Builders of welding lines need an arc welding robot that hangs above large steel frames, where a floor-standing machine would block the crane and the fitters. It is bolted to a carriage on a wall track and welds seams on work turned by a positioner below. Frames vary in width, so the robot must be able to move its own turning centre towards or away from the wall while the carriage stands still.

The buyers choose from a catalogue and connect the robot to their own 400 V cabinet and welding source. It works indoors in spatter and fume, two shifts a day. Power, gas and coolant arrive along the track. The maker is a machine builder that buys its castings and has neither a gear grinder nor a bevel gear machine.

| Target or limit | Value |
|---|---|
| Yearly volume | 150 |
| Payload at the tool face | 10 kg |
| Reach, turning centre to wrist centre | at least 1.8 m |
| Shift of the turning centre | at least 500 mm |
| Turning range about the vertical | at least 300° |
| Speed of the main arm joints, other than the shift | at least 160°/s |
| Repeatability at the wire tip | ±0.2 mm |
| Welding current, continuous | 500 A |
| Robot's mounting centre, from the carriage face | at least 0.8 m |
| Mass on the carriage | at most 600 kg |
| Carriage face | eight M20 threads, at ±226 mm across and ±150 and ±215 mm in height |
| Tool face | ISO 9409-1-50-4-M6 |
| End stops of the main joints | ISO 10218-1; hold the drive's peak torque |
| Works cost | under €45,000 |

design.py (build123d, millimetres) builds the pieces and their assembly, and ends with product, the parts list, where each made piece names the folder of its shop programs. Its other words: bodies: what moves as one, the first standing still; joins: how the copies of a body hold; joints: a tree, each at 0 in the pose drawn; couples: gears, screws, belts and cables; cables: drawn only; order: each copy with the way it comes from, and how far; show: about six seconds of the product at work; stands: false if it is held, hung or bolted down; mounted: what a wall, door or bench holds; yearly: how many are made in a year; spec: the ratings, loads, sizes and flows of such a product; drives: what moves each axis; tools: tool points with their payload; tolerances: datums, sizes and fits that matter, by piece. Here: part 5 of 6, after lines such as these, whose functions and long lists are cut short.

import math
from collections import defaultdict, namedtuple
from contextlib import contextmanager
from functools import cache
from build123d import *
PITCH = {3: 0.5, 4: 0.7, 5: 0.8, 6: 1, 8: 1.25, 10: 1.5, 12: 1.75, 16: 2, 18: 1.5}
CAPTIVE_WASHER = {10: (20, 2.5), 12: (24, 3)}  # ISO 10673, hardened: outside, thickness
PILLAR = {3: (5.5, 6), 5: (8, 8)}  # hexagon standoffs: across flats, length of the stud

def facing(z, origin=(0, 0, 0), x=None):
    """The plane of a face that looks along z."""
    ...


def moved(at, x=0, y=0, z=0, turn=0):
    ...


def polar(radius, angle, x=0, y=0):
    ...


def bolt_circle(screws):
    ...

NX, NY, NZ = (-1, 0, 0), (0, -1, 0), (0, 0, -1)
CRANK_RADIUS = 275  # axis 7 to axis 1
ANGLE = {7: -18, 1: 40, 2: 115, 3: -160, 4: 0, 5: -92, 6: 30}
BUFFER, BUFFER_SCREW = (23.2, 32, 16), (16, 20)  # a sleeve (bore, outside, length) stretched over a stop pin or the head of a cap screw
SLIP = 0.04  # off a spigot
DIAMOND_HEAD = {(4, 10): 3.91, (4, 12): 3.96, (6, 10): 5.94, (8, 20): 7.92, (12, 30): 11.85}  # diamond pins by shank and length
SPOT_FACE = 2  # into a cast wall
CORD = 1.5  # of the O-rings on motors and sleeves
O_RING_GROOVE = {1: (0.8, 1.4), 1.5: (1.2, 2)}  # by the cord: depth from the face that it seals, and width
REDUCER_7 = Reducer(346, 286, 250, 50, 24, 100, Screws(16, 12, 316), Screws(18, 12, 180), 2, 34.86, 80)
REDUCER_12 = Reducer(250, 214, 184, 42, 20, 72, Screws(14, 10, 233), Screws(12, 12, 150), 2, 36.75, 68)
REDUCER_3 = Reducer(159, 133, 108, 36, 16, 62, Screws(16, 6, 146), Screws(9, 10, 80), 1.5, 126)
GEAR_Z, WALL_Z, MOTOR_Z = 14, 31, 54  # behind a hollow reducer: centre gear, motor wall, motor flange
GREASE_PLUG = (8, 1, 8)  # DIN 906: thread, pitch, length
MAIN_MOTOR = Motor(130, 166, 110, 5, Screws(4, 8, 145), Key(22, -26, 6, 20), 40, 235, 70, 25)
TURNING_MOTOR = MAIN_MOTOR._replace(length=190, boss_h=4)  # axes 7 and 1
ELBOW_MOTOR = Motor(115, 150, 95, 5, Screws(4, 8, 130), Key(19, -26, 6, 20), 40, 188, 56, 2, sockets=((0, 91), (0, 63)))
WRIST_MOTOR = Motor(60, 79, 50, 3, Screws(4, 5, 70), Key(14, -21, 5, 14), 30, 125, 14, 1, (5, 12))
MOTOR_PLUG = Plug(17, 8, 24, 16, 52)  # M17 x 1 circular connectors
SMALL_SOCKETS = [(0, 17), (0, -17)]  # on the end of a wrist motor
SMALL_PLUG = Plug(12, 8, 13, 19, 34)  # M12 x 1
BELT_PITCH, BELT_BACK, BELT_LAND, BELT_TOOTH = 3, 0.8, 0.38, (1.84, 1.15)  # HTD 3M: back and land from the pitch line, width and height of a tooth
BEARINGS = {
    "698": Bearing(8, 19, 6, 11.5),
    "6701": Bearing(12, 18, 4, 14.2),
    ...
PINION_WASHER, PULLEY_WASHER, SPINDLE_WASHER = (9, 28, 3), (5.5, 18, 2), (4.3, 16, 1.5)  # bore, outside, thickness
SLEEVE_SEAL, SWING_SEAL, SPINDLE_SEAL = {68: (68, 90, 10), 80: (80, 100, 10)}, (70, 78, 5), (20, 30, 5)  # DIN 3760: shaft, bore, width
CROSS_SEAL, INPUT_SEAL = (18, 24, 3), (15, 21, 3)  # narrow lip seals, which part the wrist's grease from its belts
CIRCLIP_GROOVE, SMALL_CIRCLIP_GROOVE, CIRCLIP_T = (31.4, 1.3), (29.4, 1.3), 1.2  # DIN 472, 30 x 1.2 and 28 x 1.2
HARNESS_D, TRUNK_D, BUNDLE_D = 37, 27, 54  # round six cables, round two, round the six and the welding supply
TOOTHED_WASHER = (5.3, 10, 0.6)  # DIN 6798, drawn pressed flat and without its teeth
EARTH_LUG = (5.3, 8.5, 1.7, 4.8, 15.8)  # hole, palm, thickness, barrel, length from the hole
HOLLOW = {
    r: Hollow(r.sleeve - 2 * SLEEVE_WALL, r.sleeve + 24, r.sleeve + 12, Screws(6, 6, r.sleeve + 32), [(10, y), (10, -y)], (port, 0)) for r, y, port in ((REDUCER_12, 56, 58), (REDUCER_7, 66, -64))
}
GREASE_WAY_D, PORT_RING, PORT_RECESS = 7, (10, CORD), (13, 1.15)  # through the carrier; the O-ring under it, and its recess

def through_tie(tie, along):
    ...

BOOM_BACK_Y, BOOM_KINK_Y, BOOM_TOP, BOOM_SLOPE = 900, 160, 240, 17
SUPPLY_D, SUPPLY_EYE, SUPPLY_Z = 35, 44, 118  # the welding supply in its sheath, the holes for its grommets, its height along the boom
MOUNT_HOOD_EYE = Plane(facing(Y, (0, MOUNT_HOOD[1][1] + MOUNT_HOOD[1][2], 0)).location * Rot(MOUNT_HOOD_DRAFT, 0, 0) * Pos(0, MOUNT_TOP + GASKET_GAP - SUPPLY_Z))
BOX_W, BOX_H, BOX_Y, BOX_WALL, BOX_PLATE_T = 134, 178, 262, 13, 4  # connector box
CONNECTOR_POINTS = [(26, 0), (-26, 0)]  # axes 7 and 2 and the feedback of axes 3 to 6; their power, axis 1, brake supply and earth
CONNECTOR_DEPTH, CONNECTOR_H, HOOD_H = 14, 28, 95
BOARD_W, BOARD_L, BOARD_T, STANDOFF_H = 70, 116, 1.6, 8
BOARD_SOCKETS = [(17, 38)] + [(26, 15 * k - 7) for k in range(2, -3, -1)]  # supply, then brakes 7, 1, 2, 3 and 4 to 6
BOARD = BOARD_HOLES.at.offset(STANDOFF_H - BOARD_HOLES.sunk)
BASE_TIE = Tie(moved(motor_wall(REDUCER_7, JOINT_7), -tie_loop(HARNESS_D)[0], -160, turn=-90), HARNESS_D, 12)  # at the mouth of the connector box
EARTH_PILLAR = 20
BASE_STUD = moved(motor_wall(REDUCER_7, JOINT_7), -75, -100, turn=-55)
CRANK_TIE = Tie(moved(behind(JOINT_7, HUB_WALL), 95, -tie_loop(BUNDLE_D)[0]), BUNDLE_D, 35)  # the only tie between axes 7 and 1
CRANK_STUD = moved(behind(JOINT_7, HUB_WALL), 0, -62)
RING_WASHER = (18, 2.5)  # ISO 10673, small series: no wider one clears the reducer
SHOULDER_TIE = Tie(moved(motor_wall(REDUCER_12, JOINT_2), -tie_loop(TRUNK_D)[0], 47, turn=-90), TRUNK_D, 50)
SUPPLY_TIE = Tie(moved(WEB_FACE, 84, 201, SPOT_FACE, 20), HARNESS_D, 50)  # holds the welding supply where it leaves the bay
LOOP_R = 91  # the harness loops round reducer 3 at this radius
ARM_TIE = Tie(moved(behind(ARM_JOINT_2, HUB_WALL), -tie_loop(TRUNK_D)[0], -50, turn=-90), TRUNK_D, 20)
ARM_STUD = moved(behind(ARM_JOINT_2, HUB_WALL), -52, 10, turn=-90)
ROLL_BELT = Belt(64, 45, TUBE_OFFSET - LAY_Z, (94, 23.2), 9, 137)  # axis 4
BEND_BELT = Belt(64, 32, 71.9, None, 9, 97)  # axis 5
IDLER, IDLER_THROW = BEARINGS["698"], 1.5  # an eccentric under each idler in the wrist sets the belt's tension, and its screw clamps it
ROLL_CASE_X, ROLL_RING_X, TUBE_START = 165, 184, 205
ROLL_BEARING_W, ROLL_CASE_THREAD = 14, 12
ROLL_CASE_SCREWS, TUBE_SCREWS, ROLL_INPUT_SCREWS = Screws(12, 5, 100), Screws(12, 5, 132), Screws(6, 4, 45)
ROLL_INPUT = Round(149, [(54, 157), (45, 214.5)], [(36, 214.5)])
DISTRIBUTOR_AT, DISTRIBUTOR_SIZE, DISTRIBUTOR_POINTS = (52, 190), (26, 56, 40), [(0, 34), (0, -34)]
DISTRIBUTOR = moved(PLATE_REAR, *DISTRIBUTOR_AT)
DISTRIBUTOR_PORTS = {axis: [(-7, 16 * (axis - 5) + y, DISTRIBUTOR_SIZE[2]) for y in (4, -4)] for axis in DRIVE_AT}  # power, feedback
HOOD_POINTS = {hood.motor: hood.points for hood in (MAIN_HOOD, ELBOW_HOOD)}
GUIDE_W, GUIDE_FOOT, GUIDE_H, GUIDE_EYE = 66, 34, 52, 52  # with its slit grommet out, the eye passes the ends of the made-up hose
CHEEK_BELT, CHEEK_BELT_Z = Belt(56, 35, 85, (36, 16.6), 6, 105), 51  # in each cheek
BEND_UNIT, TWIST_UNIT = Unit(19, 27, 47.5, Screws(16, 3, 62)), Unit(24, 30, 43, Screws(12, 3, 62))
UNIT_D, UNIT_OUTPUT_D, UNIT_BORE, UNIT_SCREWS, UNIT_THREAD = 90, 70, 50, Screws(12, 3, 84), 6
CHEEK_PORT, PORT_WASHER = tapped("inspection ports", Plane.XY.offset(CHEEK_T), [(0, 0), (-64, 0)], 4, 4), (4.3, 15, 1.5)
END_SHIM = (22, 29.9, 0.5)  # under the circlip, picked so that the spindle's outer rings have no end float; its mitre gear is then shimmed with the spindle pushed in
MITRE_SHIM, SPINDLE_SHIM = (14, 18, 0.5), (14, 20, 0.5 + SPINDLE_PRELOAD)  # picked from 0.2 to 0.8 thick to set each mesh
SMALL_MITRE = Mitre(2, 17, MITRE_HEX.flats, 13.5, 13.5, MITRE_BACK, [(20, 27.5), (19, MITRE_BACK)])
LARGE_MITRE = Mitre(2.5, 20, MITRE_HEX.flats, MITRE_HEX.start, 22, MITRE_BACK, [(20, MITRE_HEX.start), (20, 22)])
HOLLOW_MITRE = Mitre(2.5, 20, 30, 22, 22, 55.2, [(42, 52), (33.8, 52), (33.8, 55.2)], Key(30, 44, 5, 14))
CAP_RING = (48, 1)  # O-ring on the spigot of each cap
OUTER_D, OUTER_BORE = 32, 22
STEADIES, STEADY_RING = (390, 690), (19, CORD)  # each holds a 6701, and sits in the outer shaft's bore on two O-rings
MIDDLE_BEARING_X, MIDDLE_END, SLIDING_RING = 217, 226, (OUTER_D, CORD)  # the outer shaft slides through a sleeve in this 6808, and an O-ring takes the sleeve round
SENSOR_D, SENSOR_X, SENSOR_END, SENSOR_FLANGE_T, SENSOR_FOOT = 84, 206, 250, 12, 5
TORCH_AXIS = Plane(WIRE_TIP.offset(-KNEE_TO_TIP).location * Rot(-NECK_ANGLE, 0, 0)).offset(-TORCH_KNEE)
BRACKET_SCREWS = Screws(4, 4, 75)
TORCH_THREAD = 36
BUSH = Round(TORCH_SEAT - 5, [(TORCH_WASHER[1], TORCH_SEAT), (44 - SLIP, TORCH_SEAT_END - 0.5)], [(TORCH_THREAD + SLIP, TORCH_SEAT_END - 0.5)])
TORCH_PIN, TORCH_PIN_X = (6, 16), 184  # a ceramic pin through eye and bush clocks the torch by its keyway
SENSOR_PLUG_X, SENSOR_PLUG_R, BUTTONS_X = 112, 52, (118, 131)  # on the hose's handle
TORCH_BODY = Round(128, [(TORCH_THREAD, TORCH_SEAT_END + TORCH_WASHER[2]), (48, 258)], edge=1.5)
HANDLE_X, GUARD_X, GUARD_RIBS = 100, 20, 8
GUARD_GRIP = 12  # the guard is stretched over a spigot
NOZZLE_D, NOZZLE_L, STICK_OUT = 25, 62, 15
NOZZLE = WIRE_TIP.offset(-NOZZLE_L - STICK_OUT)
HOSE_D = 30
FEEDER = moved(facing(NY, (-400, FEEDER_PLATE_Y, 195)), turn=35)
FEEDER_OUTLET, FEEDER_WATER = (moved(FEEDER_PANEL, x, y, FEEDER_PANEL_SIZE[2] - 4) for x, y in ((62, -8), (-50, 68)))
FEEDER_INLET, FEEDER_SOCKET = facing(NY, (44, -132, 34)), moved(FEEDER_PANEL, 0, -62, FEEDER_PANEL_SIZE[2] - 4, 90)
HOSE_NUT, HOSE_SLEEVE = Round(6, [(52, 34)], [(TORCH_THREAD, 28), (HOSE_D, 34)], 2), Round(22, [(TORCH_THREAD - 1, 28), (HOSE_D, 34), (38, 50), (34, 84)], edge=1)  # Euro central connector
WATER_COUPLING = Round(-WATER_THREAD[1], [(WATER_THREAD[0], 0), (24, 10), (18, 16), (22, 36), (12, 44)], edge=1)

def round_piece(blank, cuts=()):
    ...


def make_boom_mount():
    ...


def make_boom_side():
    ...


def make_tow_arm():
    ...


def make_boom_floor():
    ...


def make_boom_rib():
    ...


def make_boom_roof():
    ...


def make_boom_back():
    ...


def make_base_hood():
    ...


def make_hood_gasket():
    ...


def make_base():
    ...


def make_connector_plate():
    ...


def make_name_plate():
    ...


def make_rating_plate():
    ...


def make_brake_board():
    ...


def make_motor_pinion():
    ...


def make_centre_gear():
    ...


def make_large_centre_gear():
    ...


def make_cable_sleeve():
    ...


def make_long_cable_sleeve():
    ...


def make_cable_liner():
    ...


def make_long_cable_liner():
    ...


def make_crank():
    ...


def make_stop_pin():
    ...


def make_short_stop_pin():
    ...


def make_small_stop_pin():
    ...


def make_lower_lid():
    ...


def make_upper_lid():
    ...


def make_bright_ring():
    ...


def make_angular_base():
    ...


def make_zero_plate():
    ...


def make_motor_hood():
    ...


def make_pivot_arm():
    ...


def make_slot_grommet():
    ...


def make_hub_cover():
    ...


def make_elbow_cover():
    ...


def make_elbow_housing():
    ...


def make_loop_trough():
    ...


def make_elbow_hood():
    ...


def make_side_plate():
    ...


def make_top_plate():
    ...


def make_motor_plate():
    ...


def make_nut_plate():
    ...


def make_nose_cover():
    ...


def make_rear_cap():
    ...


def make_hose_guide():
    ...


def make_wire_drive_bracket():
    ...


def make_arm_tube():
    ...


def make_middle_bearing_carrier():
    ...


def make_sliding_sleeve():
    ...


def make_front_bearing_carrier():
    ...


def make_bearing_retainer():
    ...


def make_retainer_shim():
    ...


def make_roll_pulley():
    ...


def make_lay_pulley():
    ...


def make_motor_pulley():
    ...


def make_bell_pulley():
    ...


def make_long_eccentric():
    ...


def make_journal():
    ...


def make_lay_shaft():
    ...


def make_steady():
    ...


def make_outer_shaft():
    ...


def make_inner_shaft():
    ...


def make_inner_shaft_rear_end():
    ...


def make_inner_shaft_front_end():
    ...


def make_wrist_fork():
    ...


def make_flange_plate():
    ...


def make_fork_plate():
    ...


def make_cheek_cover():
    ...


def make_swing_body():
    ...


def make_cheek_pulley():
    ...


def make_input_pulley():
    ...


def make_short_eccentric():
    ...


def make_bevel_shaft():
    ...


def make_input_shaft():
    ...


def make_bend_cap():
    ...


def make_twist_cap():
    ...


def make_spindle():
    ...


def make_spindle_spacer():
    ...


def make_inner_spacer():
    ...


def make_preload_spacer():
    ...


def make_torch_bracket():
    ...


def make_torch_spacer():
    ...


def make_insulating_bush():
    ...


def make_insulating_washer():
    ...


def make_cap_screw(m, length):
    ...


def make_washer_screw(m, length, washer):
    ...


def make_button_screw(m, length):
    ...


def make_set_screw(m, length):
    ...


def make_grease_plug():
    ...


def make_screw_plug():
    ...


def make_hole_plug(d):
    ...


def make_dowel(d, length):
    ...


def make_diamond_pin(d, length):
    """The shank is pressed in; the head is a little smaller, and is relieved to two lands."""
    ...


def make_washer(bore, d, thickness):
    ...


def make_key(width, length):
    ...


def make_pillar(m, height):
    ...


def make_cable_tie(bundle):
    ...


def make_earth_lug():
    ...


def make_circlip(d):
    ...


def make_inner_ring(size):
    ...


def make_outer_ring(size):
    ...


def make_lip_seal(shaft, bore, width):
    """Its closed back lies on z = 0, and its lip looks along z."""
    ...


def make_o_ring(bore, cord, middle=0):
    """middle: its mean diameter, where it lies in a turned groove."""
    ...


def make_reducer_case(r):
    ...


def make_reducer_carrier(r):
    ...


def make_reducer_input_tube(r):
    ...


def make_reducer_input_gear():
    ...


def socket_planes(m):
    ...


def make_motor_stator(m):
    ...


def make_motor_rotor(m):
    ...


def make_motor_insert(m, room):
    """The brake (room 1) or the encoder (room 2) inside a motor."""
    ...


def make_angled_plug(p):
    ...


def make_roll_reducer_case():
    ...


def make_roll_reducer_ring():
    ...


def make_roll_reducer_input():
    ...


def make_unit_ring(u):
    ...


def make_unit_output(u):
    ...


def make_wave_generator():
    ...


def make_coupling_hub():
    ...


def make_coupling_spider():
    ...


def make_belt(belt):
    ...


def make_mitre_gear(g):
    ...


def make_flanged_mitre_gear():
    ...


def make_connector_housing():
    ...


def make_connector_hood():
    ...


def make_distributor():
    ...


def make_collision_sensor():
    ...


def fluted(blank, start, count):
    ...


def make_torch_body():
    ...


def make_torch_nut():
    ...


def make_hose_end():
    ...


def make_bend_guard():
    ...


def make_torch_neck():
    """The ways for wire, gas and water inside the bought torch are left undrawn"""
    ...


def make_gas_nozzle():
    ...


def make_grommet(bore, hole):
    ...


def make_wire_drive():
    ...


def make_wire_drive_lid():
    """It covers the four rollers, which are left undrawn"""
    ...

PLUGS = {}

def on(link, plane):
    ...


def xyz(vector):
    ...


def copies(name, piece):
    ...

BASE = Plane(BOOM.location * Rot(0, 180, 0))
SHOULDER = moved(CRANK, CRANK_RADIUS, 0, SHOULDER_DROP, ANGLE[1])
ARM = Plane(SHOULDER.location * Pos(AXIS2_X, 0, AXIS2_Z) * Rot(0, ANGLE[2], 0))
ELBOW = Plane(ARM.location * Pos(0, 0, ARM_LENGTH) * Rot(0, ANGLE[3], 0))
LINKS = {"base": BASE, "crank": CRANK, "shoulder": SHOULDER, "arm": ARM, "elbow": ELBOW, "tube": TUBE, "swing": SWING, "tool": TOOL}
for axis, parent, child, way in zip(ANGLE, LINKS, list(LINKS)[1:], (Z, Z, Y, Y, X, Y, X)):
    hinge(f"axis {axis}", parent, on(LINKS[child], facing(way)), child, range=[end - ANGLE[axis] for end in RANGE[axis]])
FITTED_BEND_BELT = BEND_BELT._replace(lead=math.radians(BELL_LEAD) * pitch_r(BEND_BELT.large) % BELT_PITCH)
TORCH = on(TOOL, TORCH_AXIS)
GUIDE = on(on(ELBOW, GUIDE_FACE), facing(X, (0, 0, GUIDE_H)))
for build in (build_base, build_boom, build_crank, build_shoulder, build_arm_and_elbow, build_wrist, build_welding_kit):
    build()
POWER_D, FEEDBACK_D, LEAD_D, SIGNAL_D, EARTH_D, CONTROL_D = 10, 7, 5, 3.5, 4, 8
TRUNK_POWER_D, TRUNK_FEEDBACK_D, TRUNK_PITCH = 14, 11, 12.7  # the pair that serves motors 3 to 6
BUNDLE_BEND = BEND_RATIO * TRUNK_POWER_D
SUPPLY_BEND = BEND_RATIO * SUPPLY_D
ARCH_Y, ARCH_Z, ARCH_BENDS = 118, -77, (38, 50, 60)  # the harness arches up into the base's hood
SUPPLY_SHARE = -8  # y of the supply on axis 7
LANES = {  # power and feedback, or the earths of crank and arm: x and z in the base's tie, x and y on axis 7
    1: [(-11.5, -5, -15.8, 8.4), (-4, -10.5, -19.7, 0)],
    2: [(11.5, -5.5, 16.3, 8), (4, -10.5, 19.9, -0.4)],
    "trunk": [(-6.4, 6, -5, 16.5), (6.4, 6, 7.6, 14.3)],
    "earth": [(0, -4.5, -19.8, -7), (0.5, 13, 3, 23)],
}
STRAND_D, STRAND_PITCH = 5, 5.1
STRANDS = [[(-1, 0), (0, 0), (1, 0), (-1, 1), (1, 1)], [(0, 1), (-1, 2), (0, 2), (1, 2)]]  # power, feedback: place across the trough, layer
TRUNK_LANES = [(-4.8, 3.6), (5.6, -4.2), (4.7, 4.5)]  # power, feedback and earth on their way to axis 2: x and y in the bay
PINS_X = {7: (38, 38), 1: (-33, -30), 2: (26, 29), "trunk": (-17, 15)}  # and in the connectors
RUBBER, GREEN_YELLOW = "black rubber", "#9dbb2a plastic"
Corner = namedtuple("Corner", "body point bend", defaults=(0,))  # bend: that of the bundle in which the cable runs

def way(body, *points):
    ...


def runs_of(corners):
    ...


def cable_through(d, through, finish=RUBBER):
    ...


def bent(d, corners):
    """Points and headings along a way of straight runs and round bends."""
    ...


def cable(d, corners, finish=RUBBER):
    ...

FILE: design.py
def abreast(corners, offset):
    """The way of a cable that keeps its distance from the middle of a bundle."""
    runs = runs_of(corners)
    shifted, offset = [], offset - runs[0] * offset.dot(runs[0])
    for (body, corner, bend), arrive, leave in zip(corners, runs[:1] + runs, runs + runs[-1:]):
        mitre = (arrive + leave).normalized()
        radius = bend - offset.dot((leave - arrive * arrive.dot(leave)).normalized()) if bend else BUNDLE_BEND
        shifted.append(Corner(body, corner + offset - arrive * (offset.dot(mitre) / arrive.dot(mitre)), radius))
        offset -= mitre * (2 * offset.dot(mitre))
    return shifted


def on_torch(*points):
    return way("tool", *map(TORCH_AXIS.from_local_coords, points))


def headed(body, *stations):
    link = LINKS[body]
    return [(body, link.from_local_coords(p), link.from_local_coords(heading) - link.origin) for p, heading in stations]


def into(station, straight):
    """The last two corners of a cable that runs into a plug or a lug."""
    body, point, outward = station
    return [Corner(body, point + outward * straight), Corner(body, point)]


def into_lug(body, wall, straight):
    lug = on(LINKS[body], wall).offset(EARTH_PILLAR - SPOT_FACE + EARTH_LUG[3] / 2)
    return into((body, lug.from_local_coords((EARTH_LUG[4], 0)), lug.x_dir), straight)


def elbow_loop(inside, outward=0):
    """From the slot in the arm round reducer 3, back in a U and out into the motor pocket; the U rolls as the joint turns, with one cable inside the other."""
    slot, bend, near_y = (ANGLE[3] - 90) % 360, 48.5, 141.5
    arcs = [  # body; the centre's angle round the reducer and its y; radius, to the left; headings
        ("arm", slot + 21, near_y + bend, bend + inside, (-50, -25, 0)),
        *(("arm", slot + 21 + k * (179 - slot / 2) / 3, near_y, inside, (0,)) for k in (1, 2)),
        ("elbow", slot / 2 + 200, near_y - bend, inside - bend, range(0, -181, -30)),
        ("elbow", 214.5, near_y - 3 * bend, bend + inside, range(-180, -89, 30)),
    ]
    stations = []
    for body, centre, y, radius, headings in arcs:
        for heading in headings:
            (round_by, along_by), (round_way, along) = polar(radius, heading - 90), polar(1, heading)
            angle = centre + math.degrees(round_by / LOOP_R)
            (x, z), (dx, dz) = polar(LOOP_R + outward, angle), polar(round_way, angle + 90)
            stations.append((body, *headed("elbow", ((x, y + along_by, z), (dx, along, dz)))[0][1:]))
    return stations


def through_crank():
    """The middle of the bundle, from axis 7 to axis 1 and down into the bay."""
    level = through_tie(CRANK_TIE, 0).Z
    return [corner._replace(bend=SUPPLY_BEND + 3) for corner in way("crank", (0, 0, level), (CRANK_RADIUS, 0, level))] + way("shoulder", (0, 0, 70), (0, 0, 115))


def in_harness(lane):
    """A cable's way from the base's tie, over the arch and through both axes."""
    tied_x, tied_z, x, y = lane
    level = through_tie(BASE_TIE, 0).Z
    arch = [corner._replace(bend=bend) for corner, bend in zip(way("base", (0, ARCH_Y, level), (0, ARCH_Y, ARCH_Z), (0, 0, ARCH_Z)), ARCH_BENDS)]
    middle = way("base", through_tie(BASE_TIE, 25)) + arch + through_crank()
    return abreast(middle, BASE.x_dir * tied_x + BASE.z_dir * tied_z)[:3] + abreast(middle, BASE.x_dir * x + BASE.z_dir * y)[3:]


def loop_strands(row):
    for across, layer in STRANDS[row]:
        inside, outward = (layer - 0.5) * STRAND_PITCH, across * STRAND_PITCH
        gathered = elbow_loop(row * TRUNK_PITCH + (inside - row * STRAND_PITCH) * 0.8, outward / 2)
        cable_through(STRAND_D, gathered[:1] + elbow_loop(inside, outward)[2:-4] + gathered[-4:-2])


def build_harness():
    inside = BOX_Y + BOX_PLATE_T - CONNECTOR_DEPTH
    upper_arm = way("shoulder", (7, 14, 170), (7, 14, 240), (82, -12, 240), (179, -8, 170), through_tie(SHOULDER_TIE, -52), through_tie(SHOULDER_TIE, 47))
    upper_arm += way("arm", through_tie(ARM_TIE, -50), through_tie(ARM_TIE, 50), (0, 190, 260))
    for row, (d, trunk_d, side) in enumerate(((POWER_D, TRUNK_POWER_D, -1), (FEEDBACK_D, TRUNK_FEEDBACK_D, 1))):
        starts = {name: way("base", *((x[row], y, 55 if name == "trunk" else 62 + 8 * side) for y in (inside, 234 - 2 * side))) for name, x in PINS_X.items()}
        to = {name: starts[name] + in_harness(LANES[name][row]) for name in (1, 2, "trunk")}
        to["trunk"] += abreast(upper_arm, SHOULDER.from_local_coords(TRUNK_LANES[row]) - SHOULDER.origin)[1:]
        cable(d, starts[7] + way("base", *((PINS_X[7][row], y, 24 + 6 * side) for y in (196 - 2 * side, 150))) + into(PLUGS[7][row], 70 + 21 * side))
        cable(d, to[1] + into(PLUGS[1][row], 48 - 8 * side))
        cable(d, to[2] + way("shoulder", (25 - side, -24 - 6 * side, 242 + 7 * side), (72, -38 - 6 * side, 242 + 7 * side)) + into(PLUGS[2][row], 82 + 15 * side))
        loop, y = elbow_loop(row * TRUNK_PITCH), row * TRUNK_PITCH - 52
        (_, entry, heading), (_, way_out, _) = loop[0], loop[-1]
        x, _, z = ELBOW.to_local_coords(way_out)
        turn_in = entry - heading * (BUNDLE_BEND + 2 + 5 * row)
        up_the_arm = to["trunk"] + [Corner("arm", point, BUNDLE_BEND) for point in (turn_in - ARM.z_dir * 90, turn_in, entry)]
        port = DISTRIBUTOR.from_local_coords((0, -DISTRIBUTOR_SIZE[1] / 2, 12 + 18 * row))
        into_head = [Corner("elbow", way_out)] + way("elbow", (x, y, z), (x, y, 66 + 6 * row), (port.X, port.Y, 128 + 6 * row), port)
        cable(trunk_d, up_the_arm)
        loop_strands(row)
        cable_through(trunk_d, loop[-3:] + bent(trunk_d, into_head)[1:])
        cable(d, way("elbow", *(DISTRIBUTOR.from_local_coords((5, 12 * side, z)) for z in (DISTRIBUTOR_SIZE[2], 99 - 9 * row))) + into(PLUGS[3][row], 32 - 9 * row))
        for axis, ports in DISTRIBUTOR_PORTS.items():
            corners = (ports[row], (*ports[row][:2], WRIST_MOTOR.length + SMALL_PLUG.height))
            cable(LEAD_D, way("elbow", *map(DISTRIBUTOR.from_local_coords, corners)) + [Corner(*PLUGS[axis][row][:2])])
    cable(EARTH_D, way("base", (-18, inside, 88), (-18, 232, 88), (-30, 206, 78), (-42, 198, 42), (-48, 160, 42)) + into_lug("base", BASE_STUD, 16), GREEN_YELLOW)
    to_crank, to_arm = (way("base", (x, inside, 88), (x, 232 - 2 * x, 88)) + in_harness(lane) for x, lane in zip((-2, 3), LANES["earth"]))
    to_crank = to_crank[:7] + way("crank", (140, -13, 313), (140, -62, 290))
    to_arm += abreast(upper_arm[:-2] + way("arm", through_tie(ARM_TIE, 24)), SHOULDER.from_local_coords(TRUNK_LANES[2]) - SHOULDER.origin)[1:]
    for (*tied, (body, past_tie, _)), stud in ((to_crank, CRANK_STUD), (to_arm, ARM_STUD)):
        cable(EARTH_D, [*tied, Corner(body, past_tie), *into_lug(body, stud, 66)], GREEN_YELLOW)
    for k, (x, y) in enumerate(BOARD_SOCKETS):  # 24 V and the release signals in, and the five outputs back to the power cables' brake cores
        socket = BOARD.from_local_coords((x, y, BOARD_T))
        lane, z = -44, 10 + 4.5 * k
        cable(SIGNAL_D, way("base", socket, (socket.X, socket.Y, z), (lane, socket.Y + 25, z), (lane, 205 - 2 * k, z), (-41, 242 - 2 * k, z + 42), (-41, inside, z + 42)))
    for x, _ in CONNECTOR_POINTS:  # from the cabinet
        cable(18, way("base", (x, BOX_Y + BOX_PLATE_T + HOOD_H + 22, BOX_H / 2), (x, 440, BOX_H / 2), (2 * x, 640, -120), (2 * x, BOOM_BACK_Y, -120)))


def build_hoses():
    feeder = on(SHOULDER, FEEDER)
    outlet, inlet, water = (on(feeder, at) for at in (FEEDER_OUTLET.offset(HOSE_SLEEVE.outside[-1][1]), FEEDER_INLET, FEEDER_WATER.offset(WATER_COUPLING.outside[-1][1])))
    # The torch hose is a good 3 m long, for the furthest posture of arm and wrist, and slides in its guide. Its slack bows out on the motors' side
    guarded = headed("shoulder", ((210, -700, 815), (1, 0.35, 0))) + headed("arm", ((-230, -400, 35), (0.75, 0.6, 0.2)))
    along_tube = [("elbow", GUIDE.origin + GUIDE.z_dir * z, GUIDE.z_dir) for z in (-12, 15)] + headed("elbow", ((245, -255, 185), (0.8, -0.55, 0.05)), ((575, -360, 200), (1, 0.2, 0)), ((795, -225, 190), (0.75, 0.7, -0.05)))
    end = [(body, point, TORCH.z_dir) for body, point, _ in on_torch((0, 0, GUARD_X), (0, 0, HANDLE_X - GUARD_GRIP))]
    cable_through(HOSE_D, [("shoulder", outlet.origin, outlet.z_dir), *headed("shoulder", ((-240, -325, 430), (0.3, -0.4, 0.9)), ((-25, -650, 700), (0.6, -0.6, 0.6))), *guarded, *along_tube, *end])
    cable_through(HOSE_D + 8, guarded, "#8a8c94 plastic")  # spiral guard
    cable(CONTROL_D, [Corner("shoulder", point) for point in (water.origin, water.offset(30).origin, outlet.from_local_coords((-12, 12, 10)), outlet.from_local_coords((0, 8, 50)))], "#8a8c94 plastic")  # cooling water
    # One sheath holds the water-cooled welding cable (18: 70 mm2 for 550 A, in the coolant's return hose), the wire conduit (11), the coolant's feed hose (9), the gas hose (8) and the wire drive's lead (8).
    # It runs through the middle of axes 7 and 1, so the loop from the bay to the wire drive turns with the shoulder as a whole.
    along_boom = way("base", *((0, y, -SUPPLY_Z - SUPPLY_SHARE) for y in (BOOM_BACK_Y, MOUNT_HOOD_EYE.origin.Y, 0)))
    sheathed = [corner._replace(bend=SUPPLY_BEND) for corner in abreast(along_boom + through_crank(), BASE.z_dir * SUPPLY_SHARE)]
    tied, rise = SHOULDER.from_local_coords(through_tie(SUPPLY_TIE, 0)), sheathed[-1].point + SHOULDER.z_dir * 180
    sheathed += [Corner("shoulder", point, SUPPLY_BEND) for point in (rise, tied + (tied - rise))]
    cable(SUPPLY_D, sheathed + way("shoulder", (-170, -480, 440), (-150, -480, 130)) + into(("shoulder", inlet.origin, inlet.z_dir), 160))
    loop = way("shoulder", (-200, -400, 330), (-200, -330, 430), (-175, -260, 440), (-140, -250, 395))
    cable(CONTROL_D, into(PLUGS["wire"][0], 40)[::-1] + loop + sheathed[::-1])
    reach = -SENSOR_PLUG_R - 16
    cable(SIGNAL_D, way("tool", *((SENSOR_END - 12, y, 0) for y in (1.5 - SENSOR_D / 2, reach))) + on_torch((reach, 0, SENSOR_PLUG_X), (-SENSOR_PLUG_R, 0, SENSOR_PLUG_X)))  # collision sensor
    front, collar = TORCH_BODY.outside[-1][1], moved(NOZZLE, 0, -NOZZLE_D / 2 - 1, 5)
    cable(SIGNAL_D, on_torch((0, -18, front), (0, -18, front + 15)) + way("tool", collar.from_local_coords((0, -18)), collar.origin))  # the nozzle finds the seam by touch


build_harness()
build_hoses()


if __name__ == "__main__":
    assembly = Compound(children=[
        *copies("Base", make_base()),  # Base
        *copies("Large sleeve seal", make_lip_seal(*SLEEVE_SEAL[REDUCER_7.sleeve])),  # Large sleeve seal
        *copies("Large reducer case", make_reducer_case(REDUCER_7)),  # Large reducer case
        *copies("Large reducer carrier", make_reducer_carrier(REDUCER_7)),  # Large reducer carrier
        *copies("Large reducer input tube", make_reducer_input_tube(REDUCER_7)),  # Large reducer input tube
        *copies("Large centre gear", make_large_centre_gear()),  # Large centre gear
        *copies("Long cable sleeve", make_long_cable_sleeve()),  # Long cable sleeve
        *copies("Long cable liner", make_long_cable_liner()),  # Long cable liner
        *copies("Grease plug", make_grease_plug()),  # Grease plug
        *copies("Turning motor stator", make_motor_stator(TURNING_MOTOR)),  # Turning motor stator
        *copies("Turning motor rotor", make_motor_rotor(TURNING_MOTOR)),  # Turning motor rotor
        *copies("Turning motor brake", make_motor_insert(TURNING_MOTOR, 1)),  # Turning motor brake
        *copies("Turning motor encoder", make_motor_insert(TURNING_MOTOR, 2)),  # Turning motor encoder
        *copies("Motor pinion", make_motor_pinion()),  # Motor pinion
        *copies("Pinion washer", make_washer(*PINION_WASHER)),  # Pinion washer
        *copies("Motor plug", make_angled_plug(MOTOR_PLUG)),  # Motor plug
        *copies("Cable tie 37", make_cable_tie(37)),  # Cable tie 37
        *copies("Cable tie 54", make_cable_tie(54)),  # Cable tie 54
        *copies("Earth lug", make_earth_lug()),  # Earth lug
        *copies("Toothed washer", make_washer(*TOOTHED_WASHER)),  # Toothed washer
        *copies("Brake board", make_brake_board()),  # Brake board
        *copies("Connector plate", make_connector_plate()),  # Connector plate
        *copies("Connector housing", make_connector_housing()),  # Connector housing
        *copies("Connector hood", make_connector_hood()),  # Connector hood
        *copies("Name plate", make_name_plate()),  # Name plate
        *copies("Rating plate", make_rating_plate()),  # Rating plate
        *copies("Boom mount", make_boom_mount()),  # Boom mount
        *copies("Boom rib", make_boom_rib()),  # Boom rib
        *copies("Boom side", make_boom_side()),  # Boom side
        *copies("Boom floor", make_boom_floor()),  # Boom floor
        *copies("Boom roof", make_boom_roof()),  # Boom roof
        *copies("Boom back", make_boom_back()),  # Boom back
        *copies("Tow arm", make_tow_arm()),  # Tow arm
        *copies("Hood gasket", make_hood_gasket()),  # Hood gasket
        *copies("Base hood", make_base_hood()),  # Base hood
        *copies("Lid grommet", make_grommet(SUPPLY_D + 1, SUPPLY_EYE)),  # Lid grommet
        *copies("Crank", make_crank()),  # Crank
        *copies("Stop buffer", make_washer(*BUFFER)),  # Stop buffer
        *copies("Stop pin", make_stop_pin()),  # Stop pin
        *copies("Short stop pin", make_short_stop_pin()),  # Short stop pin
        *copies("Small stop pin", make_small_stop_pin()),  # Small stop pin
        *copies("Washer screw M12x45", make_washer_screw(12, 45, CAPTIVE_WASHER[12])),  # Washer screw M12x45
        *copies("Lower lid", make_lower_lid()),  # Lower lid
        *copies("Angular base", make_angular_base()),  # Angular base
        *copies("Sleeve seal", make_lip_seal(*SLEEVE_SEAL[REDUCER_12.sleeve])),  # Sleeve seal
        *copies("Main reducer case", make_reducer_case(REDUCER_12)),  # Main reducer case
        *copies("Main reducer carrier", make_reducer_carrier(REDUCER_12)),  # Main reducer carrier

        *copies("Main reducer input tube", make_reducer_input_tube(REDUCER_12)),  # Main reducer input tube
        *copies("Centre gear", make_centre_gear()),  # Centre gear
        *copies("Bright ring", make_bright_ring()),  # Bright ring
        *copies("Small washer screw M10x55", make_washer_screw(10, 55, RING_WASHER)),  # Small washer screw M10x55
        *copies("Cable sleeve", make_cable_sleeve()),  # Cable sleeve
        *copies("Cable liner", make_cable_liner()),  # Cable liner
        *copies("Upper lid", make_upper_lid()),  # Upper lid
        *copies("Cable tie 27", make_cable_tie(27)),  # Cable tie 27
        *copies("Main motor stator", make_motor_stator(MAIN_MOTOR)),  # Main motor stator
        *copies("Main motor rotor", make_motor_rotor(MAIN_MOTOR)),  # Main motor rotor
        *copies("Main motor brake", make_motor_insert(MAIN_MOTOR, 1)),  # Main motor brake
        *copies("Main motor encoder", make_motor_insert(MAIN_MOTOR, 2)),  # Main motor encoder
        *copies("Motor hood", make_motor_hood()),  # Motor hood
        *copies("Zero plate", make_zero_plate()),  # Zero plate
        *copies("Pivot arm", make_pivot_arm()),  # Pivot arm
        *copies("Slot grommet", make_slot_grommet()),  # Slot grommet
        *copies("Elbow housing", make_elbow_housing()),  # Elbow housing
        *copies("Elbow hood", make_elbow_hood()),  # Elbow hood
        *copies("Loop trough", make_loop_trough()),  # Loop trough
        *copies("Elbow reducer case", make_reducer_case(REDUCER_3)),  # Elbow reducer case
        *copies("Elbow reducer carrier", make_reducer_carrier(REDUCER_3)),  # Elbow reducer carrier
        *copies("Elbow motor stator", make_motor_stator(ELBOW_MOTOR)),  # Elbow motor stator
        *copies("Elbow motor rotor", make_motor_rotor(ELBOW_MOTOR)),  # Elbow motor rotor
        *copies("Elbow motor brake", make_motor_insert(ELBOW_MOTOR, 1)),  # Elbow motor brake
        *copies("Elbow motor encoder", make_motor_insert(ELBOW_MOTOR, 2)),  # Elbow motor encoder
        *copies("Elbow reducer input gear", make_reducer_input_gear()),  # Elbow reducer input gear
        *copies("Motor plate", make_motor_plate()),  # Motor plate
        *copies("Nut plate", make_nut_plate()),  # Nut plate
        *copies("Journal", make_journal()),  # Journal
        *copies("Wrist motor stator", make_motor_stator(WRIST_MOTOR)),  # Wrist motor stator
        *copies("Wrist motor rotor", make_motor_rotor(WRIST_MOTOR)),  # Wrist motor rotor
        *copies("Wrist motor brake", make_motor_insert(WRIST_MOTOR, 1)),  # Wrist motor brake
        *copies("Wrist motor encoder", make_motor_insert(WRIST_MOTOR, 2)),  # Wrist motor encoder
        *copies("Coupling hub", make_coupling_hub()),  # Coupling hub
        *copies("Coupling spider", make_coupling_spider()),  # Coupling spider
        *copies("Motor pulley", make_motor_pulley()),  # Motor pulley
        *copies("Pulley washer", make_washer(*PULLEY_WASHER)),  # Pulley washer
        *copies("Distributor", make_distributor()),  # Distributor
        *copies("Bend belt", make_belt(FITTED_BEND_BELT)),  # Bend belt
        *copies("Inner shaft", make_inner_shaft()),  # Inner shaft
        *copies("Steady", make_steady()),  # Steady
        *copies("Inner shaft rear end", make_inner_shaft_rear_end()),  # Inner shaft rear end
        *copies("Inner shaft front end", make_inner_shaft_front_end()),  # Inner shaft front end
        *copies("Outer shaft", make_outer_shaft()),  # Outer shaft
        *copies("Bell pulley", make_bell_pulley()),  # Bell pulley
        *copies("Wrist motor plug", make_angled_plug(SMALL_PLUG)),  # Wrist motor plug
        *copies("Arm tube", make_arm_tube()),  # Arm tube
        *copies("Middle bearing carrier", make_middle_bearing_carrier()),  # Middle bearing carrier
        *copies("Sliding sleeve", make_sliding_sleeve()),  # Sliding sleeve
        *copies("Front bearing carrier", make_front_bearing_carrier()),  # Front bearing carrier
        *copies("Roll reducer case", make_roll_reducer_case()),  # Roll reducer case
        *copies("Roll reducer ring", make_roll_reducer_ring()),  # Roll reducer ring
        *copies("Roll reducer input", make_roll_reducer_input()),  # Roll reducer input
        *copies("Nose cover", make_nose_cover()),  # Nose cover
        *copies("Roll pulley", make_roll_pulley()),  # Roll pulley
        *copies("Spindle spacer", make_spindle_spacer()),  # Spindle spacer
        *copies("Inner spacer", make_inner_spacer()),  # Inner spacer
        *copies("Preload spacer", make_preload_spacer()),  # Preload spacer
        *copies("End shim", make_washer(*END_SHIM)),  # End shim
        *copies("Circlip", make_circlip(CIRCLIP_GROOVE[0])),  # Circlip
        *copies("Small circlip", make_circlip(SMALL_CIRCLIP_GROOVE[0])),  # Small circlip
        *copies("Roll belt", make_belt(ROLL_BELT)),  # Roll belt
        *copies("Lay shaft", make_lay_shaft()),  # Lay shaft
        *copies("Lay pulley", make_lay_pulley()),  # Lay pulley
        *copies("Long eccentric", make_long_eccentric()),  # Long eccentric
        *copies("Bearing retainer", make_bearing_retainer()),  # Bearing retainer
        *copies("Retainer shim", make_retainer_shim()),  # Retainer shim
        *copies("Hollow mitre gear", make_mitre_gear(HOLLOW_MITRE)),  # Hollow mitre gear
        *copies("Mitre shim", make_washer(*MITRE_SHIM)),  # Mitre shim
        *copies("Small mitre gear", make_mitre_gear(SMALL_MITRE)),  # Small mitre gear
        *copies("Hole plug 16", make_hole_plug(16)),  # Hole plug 16
        *copies("Hole plug 6", make_hole_plug(6)),  # Hole plug 6
        *copies("Screw plug", make_screw_plug()),  # Screw plug
        *copies("Side plate", make_side_plate()),  # Side plate
        *copies("Top plate", make_top_plate()),  # Top plate
        *copies("Rear cap", make_rear_cap()),  # Rear cap
        *copies("Washer screw M10x40", make_washer_screw(10, 40, CAPTIVE_WASHER[10])),  # Washer screw M10x40
        *copies("Hub cover", make_hub_cover()),  # Hub cover
        *copies("Elbow cover", make_elbow_cover()),  # Elbow cover
        *copies("Wrist fork", make_wrist_fork()),  # Wrist fork
        *copies("Bevel shaft", make_bevel_shaft()),  # Bevel shaft
        *copies("Cross shaft seal", make_lip_seal(*CROSS_SEAL)),  # Cross shaft seal
        *copies("Large mitre gear", make_mitre_gear(LARGE_MITRE)),  # Large mitre gear
        *copies("Swing body", make_swing_body()),  # Swing body
        *copies("Spindle seal", make_lip_seal(*SPINDLE_SEAL)),  # Spindle seal
        *copies("Spindle", make_spindle()),  # Spindle
        *copies("Spindle shim", make_washer(*SPINDLE_SHIM)),  # Spindle shim
        *copies("Spindle washer", make_washer(*SPINDLE_WASHER)),  # Spindle washer
        *copies("Swing seal", make_lip_seal(*SWING_SEAL)),  # Swing seal
        *copies("Bend reducer ring", make_unit_ring(BEND_UNIT)),  # Bend reducer ring
        *copies("Bend reducer output", make_unit_output(BEND_UNIT)),  # Bend reducer output
        *copies("Bend wave generator", make_wave_generator()),  # Bend wave generator
        *copies("Twist reducer ring", make_unit_ring(TWIST_UNIT)),  # Twist reducer ring
        *copies("Twist reducer output", make_unit_output(TWIST_UNIT)),  # Twist reducer output
        *copies("Twist wave generator", make_wave_generator()),  # Twist wave generator
        *copies("Flanged mitre gear", make_flanged_mitre_gear()),  # Flanged mitre gear
        *copies("Bend cap", make_bend_cap()),  # Bend cap
        *copies("Input shaft", make_input_shaft()),  # Input shaft
        *copies("Input seal", make_lip_seal(*INPUT_SEAL)),  # Input seal
        *copies("Cheek pulley", make_cheek_pulley()),  # Cheek pulley
        *copies("Cheek belt", make_belt(CHEEK_BELT)),  # Cheek belt
        *copies("Input pulley", make_input_pulley()),  # Input pulley
        *copies("Short eccentric", make_short_eccentric()),  # Short eccentric
        *copies("Twist cap", make_twist_cap()),  # Twist cap
        *copies("Cheek cover", make_cheek_cover()),  # Cheek cover
        *copies("Sealing washer", make_washer(*PORT_WASHER)),  # Sealing washer
        *copies("Flange plate", make_flange_plate()),  # Flange plate
        *copies("Fork plate", make_fork_plate()),  # Fork plate
        *copies("Torch spacer", make_torch_spacer()),  # Torch spacer
        *copies("Torch bracket", make_torch_bracket()),  # Torch bracket
        *copies("Collision sensor", make_collision_sensor()),  # Collision sensor
        *copies("Insulating bush", make_insulating_bush()),  # Insulating bush
        *copies("Torch pin", make_dowel(TORCH_PIN[0] - SLIP / 2, TORCH_PIN[1])),  # Torch pin
        *copies("Insulating washer", make_insulating_washer()),  # Insulating washer
        *copies("Torch body", make_torch_body()),  # Torch body
        *copies("Torch neck", make_torch_neck()),  # Torch neck
        *copies("Gas nozzle", make_gas_nozzle()),  # Gas nozzle
        *copies("Torch nut", make_torch_nut()),  # Torch nut
        *copies("Hose end", make_hose_end()),  # Hose end
        *copies("Bend guard", make_bend_guard()),  # Bend guard
        *copies("Hose guide", make_hose_guide()),  # Hose guide
        *copies("Hose grommet", make_grommet(HOSE_D + 2, GUIDE_EYE)),  # Hose grommet
        *copies("Wire drive bracket", make_wire_drive_bracket()),  # Wire drive bracket
        *copies("Wire drive", make_wire_drive()),  # Wire drive
        *copies("Wire drive lid", make_wire_drive_lid()),  # Wire drive lid
        *copies("Water coupling", round_piece(WATER_COUPLING)),  # Water coupling
        *copies("Hose nut", fluted(HOSE_NUT, HOSE_NUT.start + 5, 10)),  # Hose nut
        *copies("Hose sleeve", round_piece(HOSE_SLEEVE)),  # Hose sleeve
        *copies("Bearing 698", make_washer(*IDLER[:3])),  # Bearing 698
        *copies("Bearing 6701 inner ring", make_inner_ring("6701")),  # Bearing 6701 inner ring
        *copies("Bearing 6701 outer ring", make_outer_ring("6701")),  # Bearing 6701 outer ring
        *copies("Bearing 6802 inner ring", make_inner_ring("6802")),  # Bearing 6802 inner ring
        *copies("Bearing 6802 outer ring", make_outer_ring("6802")),  # Bearing 6802 outer ring
        *copies("Bearing 6806 inner ring", make_inner_ring("6806")),  # Bearing 6806 inner ring
        *copies("Bearing 6806 outer ring", make_outer_ring("6806")),  # Bearing 6806 outer ring
        *copies("Bearing 6808 inner ring", make_inner_ring("6808")),  # Bearing 6808 inner ring
        *copies("Bearing 6808 outer ring", make_outer_ring("6808")),  # Bearing 6808 outer ring
        *copies("Bearing 6901 inner ring", make_inner_ring("6901")),  # Bearing 6901 inner ring
        *copies("Bearing 6901 outer ring", make_outer_ring("6901")),  # Bearing 6901 outer ring
        *copies("Bearing 6902 inner ring", make_inner_ring("6902")),  # Bearing 6902 inner ring
        *copies("Bearing 6902 outer ring", make_outer_ring("6902")),  # Bearing 6902 outer ring
        *copies("Bearing 6903 inner ring", make_inner_ring("6903")),  # Bearing 6903 inner ring
        *copies("Bearing 6903 outer ring", make_outer_ring("6903")),  # Bearing 6903 outer ring
        *copies("Button screw M3x6", make_button_screw(3, 6)),  # Button screw M3x6
        *copies("Button screw M3x16", make_button_screw(3, 16)),  # Button screw M3x16
        *copies("Button screw M4x4", make_button_screw(4, 4)),  # Button screw M4x4
        *copies("Button screw M4x8", make_button_screw(4, 8)),  # Button screw M4x8
        *copies("Button screw M5x8", make_button_screw(5, 8)),  # Button screw M5x8
        *copies("Button screw M5x12", make_button_screw(5, 12)),  # Button screw M5x12
        *copies("Cap screw M3x8", make_cap_screw(3, 8)),  # Cap screw M3x8
        *copies("Cap screw M3x30", make_cap_screw(3, 30)),  # Cap screw M3x30
        *copies("Cap screw M4x8", make_cap_screw(4, 8)),  # Cap screw M4x8
        *copies("Cap screw M4x10", make_cap_screw(4, 10)),  # Cap screw M4x10
        *copies("Cap screw M4x16", make_cap_screw(4, 16)),  # Cap screw M4x16
        *copies("Cap screw M4x20", make_cap_screw(4, 20)),  # Cap screw M4x20
        *copies("Cap screw M5x12", make_cap_screw(5, 12)),  # Cap screw M5x12
        *copies("Cap screw M5x20", make_cap_screw(5, 20)),  # Cap screw M5x20
        *copies("Cap screw M5x25", make_cap_screw(5, 25)),  # Cap screw M5x25
        *copies("Cap screw M5x30", make_cap_screw(5, 30)),  # Cap screw M5x30
        *copies("Cap screw M5x40", make_cap_screw(5, 40)),  # Cap screw M5x40
        *copies("Cap screw M6x12", make_cap_screw(6, 12)),  # Cap screw M6x12
        *copies("Cap screw M6x16", make_cap_screw(6, 16)),  # Cap screw M6x16
        *copies("Cap screw M6x25", make_cap_screw(6, 25)),  # Cap screw M6x25
        *copies("Cap screw M6x30", make_cap_screw(6, 30)),  # Cap screw M6x30
        *copies("Cap screw M8x20", make_cap_screw(8, 20)),  # Cap screw M8x20
        *copies("Cap screw M8x25", make_cap_screw(8, 25)),  # Cap screw M8x25
        *copies("Cap screw M10x40", make_cap_screw(10, 40)),  # Cap screw M10x40
        *copies("Cap screw M12x45", make_cap_screw(12, 45)),  # Cap screw M12x45
        *copies("Cap screw M16x20", make_cap_screw(16, 20)),  # Cap screw M16x20
        *copies("Cap screw M16x45", make_cap_screw(16, 45)),  # Cap screw M16x45
        *copies("Cap screw M20x50", make_cap_screw(20, 50)),  # Cap screw M20x50
        *copies("Diamond pin 4x10", make_diamond_pin(4, 10)),  # Diamond pin 4x10
        *copies("Diamond pin 4x12", make_diamond_pin(4, 12)),  # Diamond pin 4x12
        *copies("Diamond pin 6x10", make_diamond_pin(6, 10)),  # Diamond pin 6x10
        *copies("Diamond pin 8x20", make_diamond_pin(8, 20)),  # Diamond pin 8x20
        *copies("Diamond pin 12x30", make_diamond_pin(12, 30)),  # Diamond pin 12x30
        *copies("Dowel 4x12", make_dowel(4, 12)),  # Dowel 4x12
        *copies("Dowel 4x18", make_dowel(4, 18)),  # Dowel 4x18
        *copies("Dowel 6x10", make_dowel(6, 10)),  # Dowel 6x10
        *copies("Dowel 12x30", make_dowel(12, 30)),  # Dowel 12x30
        *copies("Key 5x14", make_key(5, 14)),  # Key 5x14
        *copies("Key 6x20", make_key(6, 20)),  # Key 6x20
        *copies("O-ring 10x1.5", make_o_ring(*PORT_RING)),  # O-ring 10x1.5
        *copies("O-ring 19x1.5", make_o_ring(*STEADY_RING, OUTER_BORE - O_RING_GROOVE[CORD][0])),  # O-ring 19x1.5
        *copies("O-ring 32x1.5", make_o_ring(*SLIDING_RING, OUTER_D + O_RING_GROOVE[CORD][0])),  # O-ring 32x1.5
        *copies("O-ring 48x1", make_o_ring(*CAP_RING, UNIT_BORE - O_RING_GROOVE[1][0])),  # O-ring 48x1
        *copies("O-ring 50x3", make_o_ring(50, 3)),  # O-ring 50x3
        *copies("O-ring 92x1.5", make_o_ring(92, 1.5)),  # O-ring 92x1.5
        *copies("O-ring 95x1.5", make_o_ring(95, 1.5)),  # O-ring 95x1.5
        *copies("O-ring 104x1.5", make_o_ring(104, 1.5)),  # O-ring 104x1.5
        *copies("O-ring 110x1.5", make_o_ring(110, 1.5)),  # O-ring 110x1.5
        *copies("O-ring 133x1.5", make_o_ring(133, 1.5)),  # O-ring 133x1.5
        *copies("O-ring 214x2", make_o_ring(214, 2)),  # O-ring 214x2
        *copies("O-ring 286x2", make_o_ring(286, 2)),  # O-ring 286x2
        *copies("Pillar M3x8", make_pillar(3, 8)),  # Pillar M3x8
        *copies("Pillar M5x12", make_pillar(5, 12)),  # Pillar M5x12
        *copies("Pillar M5x20", make_pillar(5, 20)),  # Pillar M5x20
        *copies("Pillar M5x35", make_pillar(5, 35)),  # Pillar M5x35
        *copies("Pillar M5x50", make_pillar(5, 50)),  # Pillar M5x50
        *copies("Set screw M5x8", make_set_screw(5, 8)),  # Set screw M5x8
    ])


# ================================================================ product

ORANGE, CREAM, DARK_GREY = "#f26a12 paint", "#d8cfae paint", "#3a3c40 paint"
GREY_PLASTIC, BLACK_PLASTIC, MOTOR_PAINT = "#4e5058 plastic", "#1c1c1e plastic", "#46474c paint"
MADE = {
    ("structural steel S355", CREAM): ["Boom mount", "Boom side", "Boom floor", "Boom rib", "Boom roof", "Boom back", "Tow arm"],
    ("structural steel S355", DARK_GREY): ["Hose guide"],
    ("structural steel S355", "blackened steel"): ["Stop pin", "Short stop pin", "Small stop pin", "Nut plate"],
    ("ductile iron", DARK_GREY): ["Base"],
    ("aluminium A356", ORANGE): ["Crank", "Angular base", "Pivot arm", "Elbow housing", "Arm tube"],
    ("aluminium A356", "aluminium"): ["Torch bracket"],
    ("aluminium 6061-T6", ORANGE): ["Nose cover"],
    ("aluminium 6061-T6", "aluminium"): ["Bright ring", "Motor plate", "Front bearing carrier", "Torch spacer"],
    ("aluminium 7075-T6", "aluminium"): ["Wrist fork", "Cheek cover", "Swing body", "Bend cap", "Twist cap", "Roll pulley", "Lay pulley", "Motor pulley", "Cheek pulley", "Input pulley"],
    ("aluminium 5052-H32", ORANGE): ["Lower lid", "Upper lid", "Side plate"],
    ("aluminium 5052-H32", DARK_GREY): ["Top plate", "Fork plate"],
    ("aluminium 5052-H32", "aluminium"): ["Zero plate", "Bearing retainer", "Name plate", "Flange plate"],
    ("mild steel S235", DARK_GREY): ["Connector plate", "Wire drive bracket"],
    ("stainless steel 304", "steel"): ["Retainer shim"],
    ("case-hardening steel 16MnCr5", "steel"): ["Motor pinion", "Centre gear", "Large centre gear"],
    ("alloy steel 42CrMo4", "steel"): ["Cable sleeve", "Long cable sleeve", "Lay shaft", "Outer shaft", "Inner shaft", "Inner shaft rear end", "Inner shaft front end", "Bevel shaft", "Input shaft", "Spindle"],
    ("steel C45", "steel"): ["Spindle spacer", "Inner spacer", "Preload spacer", "Journal", "Long eccentric", "Short eccentric", "Bell pulley", "Steady", "Middle bearing carrier", "Sliding sleeve"],
    ("phenolic laminate", "#d9d2bd plastic"): ["Insulating bush", "Insulating washer"],
    ("acetal (POM)", "white plastic"): ["Cable liner", "Long cable liner"],
    ("PA12", "white plastic"): ["Loop trough"],
    ("rubber NBR", RUBBER): ["Slot grommet"],
    ("foam", RUBBER): ["Hood gasket"],
    ("ABS V0", GREY_PLASTIC): ["Motor hood", "Elbow hood", "Rear cap", "Hub cover", "Elbow cover"],
    ("ABS V0", BLACK_PLASTIC): ["Base hood"],
    ("FR4", "green plastic"): ["Brake board"],
}


def threads(at, points, d, length, male=False, pitch=None):
    ends = [[xyz(at.from_local_coords((x, y, z))) for z in (0, -length)] for x, y in points]
    return [{"male": male, "d": d, "pitch": pitch or PITCH[d], "from": start, "to": end} for start, end in ends]


def bought(name, grams, material="steel", finish=None, **more):
    return {"bought": name, "grams": grams, "material": material, "finish": finish or material, **more}


def reducer_pieces(piece, name, r, case, carrier, tube=0):
    pieces = {f"{piece} case": bought(name, case), f"{piece} carrier": bought(name, carrier, threads=threads(facing(NZ), bolt_circle(r.carrier_screws), r.carrier_screws.m, 2 * r.carrier_screws.m))}
    if tube:
        pieces[f"{piece} input tube"] = bought(name, tube, threads=threads(Plane.XY.offset(r.length + GEAR_Z), bolt_circle(HOLLOW[r].screws), HOLLOW[r].screws.m, GEAR_Z - 2))
    return pieces


def unit_pieces(piece, name, u, ring, output, generator):
    holes = threads(facing(NZ, (0, 0, u.output)), bolt_circle(u.screws), u.screws.m, UNIT_THREAD)
    return {f"{piece} reducer ring": bought(name, ring), f"{piece} reducer output": bought(name, output, threads=holes), f"{piece} wave generator": bought(name, generator)}


def motor_pieces(piece, name, m, grams):
    if m is WRIST_MOTOR:
        on_case = threads(Plane.XY.offset(m.length + SMALL_PLUG.socket_h), SMALL_SOCKETS, *SMALL_PLUG[:2], True, 1)
    else:
        on_case = [t for at in socket_planes(m) for t in socket_thread(at)] + threads(Plane.XY.offset(m.length), HOOD_POINTS.get(m, ()), 5, 12)
    end_screw = threads(facing(NZ, (0, 0, -m.shaft_l)), CENTRE, *m.end_thread)
    parts = {"stator": {"finish": MOTOR_PAINT, "threads": on_case}, "rotor": {"threads": end_screw}, "brake": {}, "encoder": {"finish": BLACK_PLASTIC}}
    return {f"{piece} {part}": bought(name, weight, **more) for (part, more), weight in zip(parts.items(), grams)}


def socket_thread(at):
    return threads(at.offset(MOTOR_PLUG.socket_h), CENTRE, *MOTOR_PLUG[:2], True, 1)


def washer_screw(m, length, washer, grams):
    d, thickness = washer
    return bought(f"socket cap screw M{m} x {length}, 12.9, with captive hardened washer {d} x {thickness}, ISO 10644", grams, threads=threads(Plane.XY, CENTRE, m, length - thickness, True))


def standard_part(piece):
    """Screws, dowels, keys, pillars, O-rings and bearings are bought by the size in their names."""
    kind, size = piece.split()[0], piece.split()[-1]
    if kind == "Bearing":
        size = piece.split()[1]
        b = BEARINGS[size]
        ring_grams = round((b.outside**2 - b.bore**2) * b.width / 500, 1)
        return {"bought": f"BEARING {size}"} if b is IDLER else bought(f"thin-section ball bearing {size}-2RS C3, {b.bore} x {b.outside} x {b.width}", ring_grams)
    if kind == "Key":
        width, length = map(int, size.split("x"))
        return bought(f"feather key {width} x {width} x {length}, round ends", round(0.007 * width**2 * length, 1))
    if kind == "Pillar":
        m, height = map(int, size[1:].split("x"))
        flats, stud = PILLAR[m]
        ends = threads(Plane.XY, CENTRE, m, stud, True) + threads(Plane.XY.offset(height), CENTRE, m, 2 * m)
        return bought(f"male-female hexagon standoff M{m} x {height} + {stud}, {flats} across flats, brass", round(0.007 * flats**2 * height), "brass", threads=ends)
    if kind == "O-ring":
        return {"bought": f"ORING {size}", "material": "rubber NBR"}
    return {"bought": f"{STANDARDS[piece.rsplit(' ', 1)[0]]} {size}"}


STANDARDS = {"Cap screw": "ISO4762", "Button screw": "ISO7380", "Set screw": "ISO4026", "Dowel": "ISO2338"}
ELBOW_REDUCER = "cycloidal reducer, size 42N, 126:1, 412 N m, with main bearings"
ROLL_REDUCER = "hollow strain wave reducer, size 32, 50:1, 76 N m, sealed, with crossed roller bearing"
CONNECTOR = "Han 16 B modular connector, bulkhead housing with locking levers and hood"
TORCH_SET = "water-cooled MIG robot torch, 550 A, 22 degree neck"
HOSE_COUPLING = "torch hose coupling with nut and bend guard"
WIRE_DRIVE, CENTRAL_CONNECTOR = "four-roll wire drive unit, 42 V", "Euro central connector of the torch hose, with nut and sleeve"
SEALS = {"Sleeve seal": SLEEVE_SEAL[REDUCER_12.sleeve], "Large sleeve seal": SLEEVE_SEAL[REDUCER_7.sleeve], "Swing seal": SWING_SEAL, "Spindle seal": SPINDLE_SEAL}
CENTRE = [(0, 0)]
PIECES = {
    **{name: {"folder": name.lower().replace(" ", "_"), "material": material, "finish": finish} for (material, finish), names in MADE.items() for name in names},
    **reducer_pieces("Large reducer", "hollow cycloidal reducer, size 200C, 1960 N m, with main bearings", REDUCER_7, 24000, 29000, 1500),
    **reducer_pieces("Main reducer", "hollow cycloidal reducer, size 100C, 980 N m, with main bearings", REDUCER_12, 7800, 10500, 1200),
    **reducer_pieces("Elbow reducer", ELBOW_REDUCER, REDUCER_3, 2900, 3400),
    "Elbow reducer input gear": bought(ELBOW_REDUCER, 380),
    **motor_pieces("Main motor", "AC servo motor 400 V 3 kW 10 N m, 3000 rpm, maximum 4000 rpm, 130 flange, with 24 V brake, absolute encoder and thermal protector", MAIN_MOTOR, (8800, 3200, 1500, 200)),
    **motor_pieces("Turning motor", "AC servo motor 400 V 2.5 kW 8 N m, 3000 rpm, maximum 4000 rpm, 130 flange, with 24 V brake, absolute encoder and thermal protector", TURNING_MOTOR, (6900, 2600, 1400, 200)),
    **motor_pieces("Elbow motor", "AC servo motor 400 V 1.5 kW 4.8 N m, 3000 rpm, maximum 4000 rpm, 115 flange, with 24 V brake, absolute encoder and thermal protector", ELBOW_MOTOR, (4700, 1800, 900, 150)),
    **motor_pieces("Wrist motor", "AC servo motor 400 V 400 W 1.3 N m, 60 flange, with 24 V brake, absolute encoder and thermal protector", WRIST_MOTOR, (1100, 420, 150, 40)),
    "Motor plug": bought("M17 angled circular plug, keyed, 630 V 20 A", 70, "zinc", "blackened steel", threads=threads(facing(NZ), CENTRE, *MOTOR_PLUG[:2], pitch=1)),
    "Wrist motor plug": bought("M12 angled circular plug, keyed, 630 V 8 A", 20, "brass", BLACK_PLASTIC, threads=threads(facing(NZ), CENTRE, *SMALL_PLUG[:2], pitch=1)),
    "Roll reducer case": bought(ROLL_REDUCER, 2100, threads=threads(facing(NZ, (0, 0, ROLL_CASE_X)), bolt_circle(ROLL_CASE_SCREWS), ROLL_CASE_SCREWS.m, ROLL_CASE_THREAD)),
    "Roll reducer ring": bought(ROLL_REDUCER, 1800),
    "Roll reducer input": bought(ROLL_REDUCER, 400, threads=threads(facing(NZ, (0, 0, ROLL_INPUT.start)), bolt_circle(ROLL_INPUT_SCREWS), ROLL_INPUT_SCREWS.m, UNIT_THREAD)),
    **unit_pieces("Bend", "strain wave reducer, size 20, high torque, 50:1, 33 N m, with sealed crossed roller bearing", BEND_UNIT, 410, 320, 80),
    **unit_pieces("Twist", "flat strain wave reducer, size 20, 50:1, 17 N m, with sealed crossed roller bearing", TWIST_UNIT, 260, 190, 70),
    "Coupling hub": bought("hub of a backlash-free jaw coupling, size 14, bore 14 with keyway", 30, "aluminium"),
    "Coupling spider": bought("spider of a backlash-free jaw coupling, size 14, 98 Shore A", 5, "TPU", "red plastic"),
    **{f"{name} belt": bought(f"timing belt HTD {BELT_PITCH * b.teeth}-3M-{b.width}", round(b.teeth * b.width / 130), "rubber CR", RUBBER) for name, b in (("Roll", ROLL_BELT), ("Bend", BEND_BELT), ("Cheek", CHEEK_BELT))},
    # The mitre gears are no stock sizes: a gear maker cuts them to drawing and laps them in pairs, as this shop has no bevel gear machine
    "Small mitre gear": bought("mitre gear, module 2, 17 teeth, hexagon bore 12, hardened", 45),
    "Large mitre gear": bought("mitre gear, module 2.5, 20 teeth, hexagon bore 12, hardened", 100),
    "Hollow mitre gear": bought("mitre gear, module 2.5, 20 teeth, bore 30 with keyway, hardened", 230),
    "Flanged mitre gear": bought("mitre gear, module 2, 17 teeth, on a flange with a ground seal track, hardened", 210),
    **{piece: bought("shim ring DIN 988, {} x {:.0f} x {}".format(*size), 0.5) for piece, size in (("Mitre shim", MITRE_SHIM), ("Spindle shim", SPINDLE_SHIM), ("End shim", END_SHIM))},
    **{piece: bought(f"rotary shaft seal {d} x {bore} x {width}, type AS with dust lip, nbr", round(bore * width / 20), "rubber NBR", RUBBER) for piece, (d, bore, width) in SEALS.items()},
    **{piece: bought("rotary shaft seal {} x {} x {}, type G, nbr".format(*size), 1, "rubber NBR", RUBBER) for piece, size in (("Cross shaft seal", CROSS_SEAL), ("Input seal", INPUT_SEAL))},
    "Washer screw M12x45": washer_screw(12, 45, CAPTIVE_WASHER[12], 62),
    "Washer screw M10x40": washer_screw(10, 40, CAPTIVE_WASHER[10], 38),
    "Small washer screw M10x55": washer_screw(10, 55, RING_WASHER, 46),
    **{f"Diamond pin {d}x{length}": bought(f"diamond locating pin {d} p6 x {length}, head {head}, hardened and ground", round(0.0052 * d**2 * length, 1)) for (d, length), head in DIAMOND_HEAD.items()},
    "Pinion washer": bought("washer DIN 440, 9 x 28 x 3", 13),
    "Pulley washer": bought("washer DIN 440, 5.5 x 18 x 2", 4),
    "Sealing washer": bought("sealing washer 4.3 x 15 x 1.5, steel with a bonded lip", 2),
    "Spindle washer": bought("washer 4.3 x 16 x 1.5", 2),
    "Circlip": bought("bore circlip DIN 472 30 x 1.2", 2, "spring steel", "blackened steel", flexible=True),
    "Small circlip": bought("bore circlip DIN 472 28 x 1.2", 1.8, "spring steel", "blackened steel", flexible=True),
    "Screw plug": bought("screw plug DIN908 M18x1.5, steel, hexagon socket 8, with its sealing ring", 32, finish="blackened steel", threads=threads(Plane.XY, CENTRE, 18, 12, True)),
    "Grease plug": bought("taper screw plug DIN906 M8x1, steel, hexagon socket 4", 2.5, finish="blackened steel", threads=threads(Plane.XY, CENTRE, GREASE_PLUG[0], GREASE_PLUG[2], True, GREASE_PLUG[1])),
    **{f"Cable tie {bundle}": bought("screw-mount harness tie, black nylon, 4.8 wide, for M5", 1.5, "PA6", BLACK_PLASTIC) for bundle in (HARNESS_D, TRUNK_D, BUNDLE_D)},
    "Toothed washer": bought("serrated lock washer DIN 6798 A 5.3", 0.3, "spring steel"),
    "Rating plate": bought("self-adhesive aluminium rating label, 68 x 68 x 0.5", 6, "aluminium"),
    "Earth lug": bought("bare ring terminal 4 mm2, M5", 2, "copper", "tin"),
    "Connector housing": bought(CONNECTOR, 260, "aluminium", DARK_GREY),
    "Connector hood": bought(CONNECTOR, 320, "aluminium", DARK_GREY),
    "Distributor": bought("plug block for four servo motors", 120, "PA6", BLACK_PLASTIC),
    "Collision sensor": bought("torch collision sensor, ISO 9409-1-50-4-M6, 24 V", 900, "aluminium", threads=threads(facing(NZ, (0, 0, SENSOR_X)), bolt_circle(BRACKET_SCREWS), BRACKET_SCREWS.m, 9)),
    "Torch body": bought(TORCH_SET, 520, "aluminium", "#a3261f paint", threads=threads(facing(NZ, (0, 0, TORCH_BODY.start)), CENTRE, TORCH_THREAD, 42, True, 1.5)),
    "Torch neck": bought(TORCH_SET, 230, "brass", BLACK_PLASTIC),
    "Gas nozzle": bought(TORCH_SET, 130, "copper"),
    "Torch nut": bought(HOSE_COUPLING, 40, "aluminium", "#a3261f paint", threads=threads(Plane.XY.offset(BUSH.start), CENTRE, TORCH_THREAD, 22, pitch=1.5)),
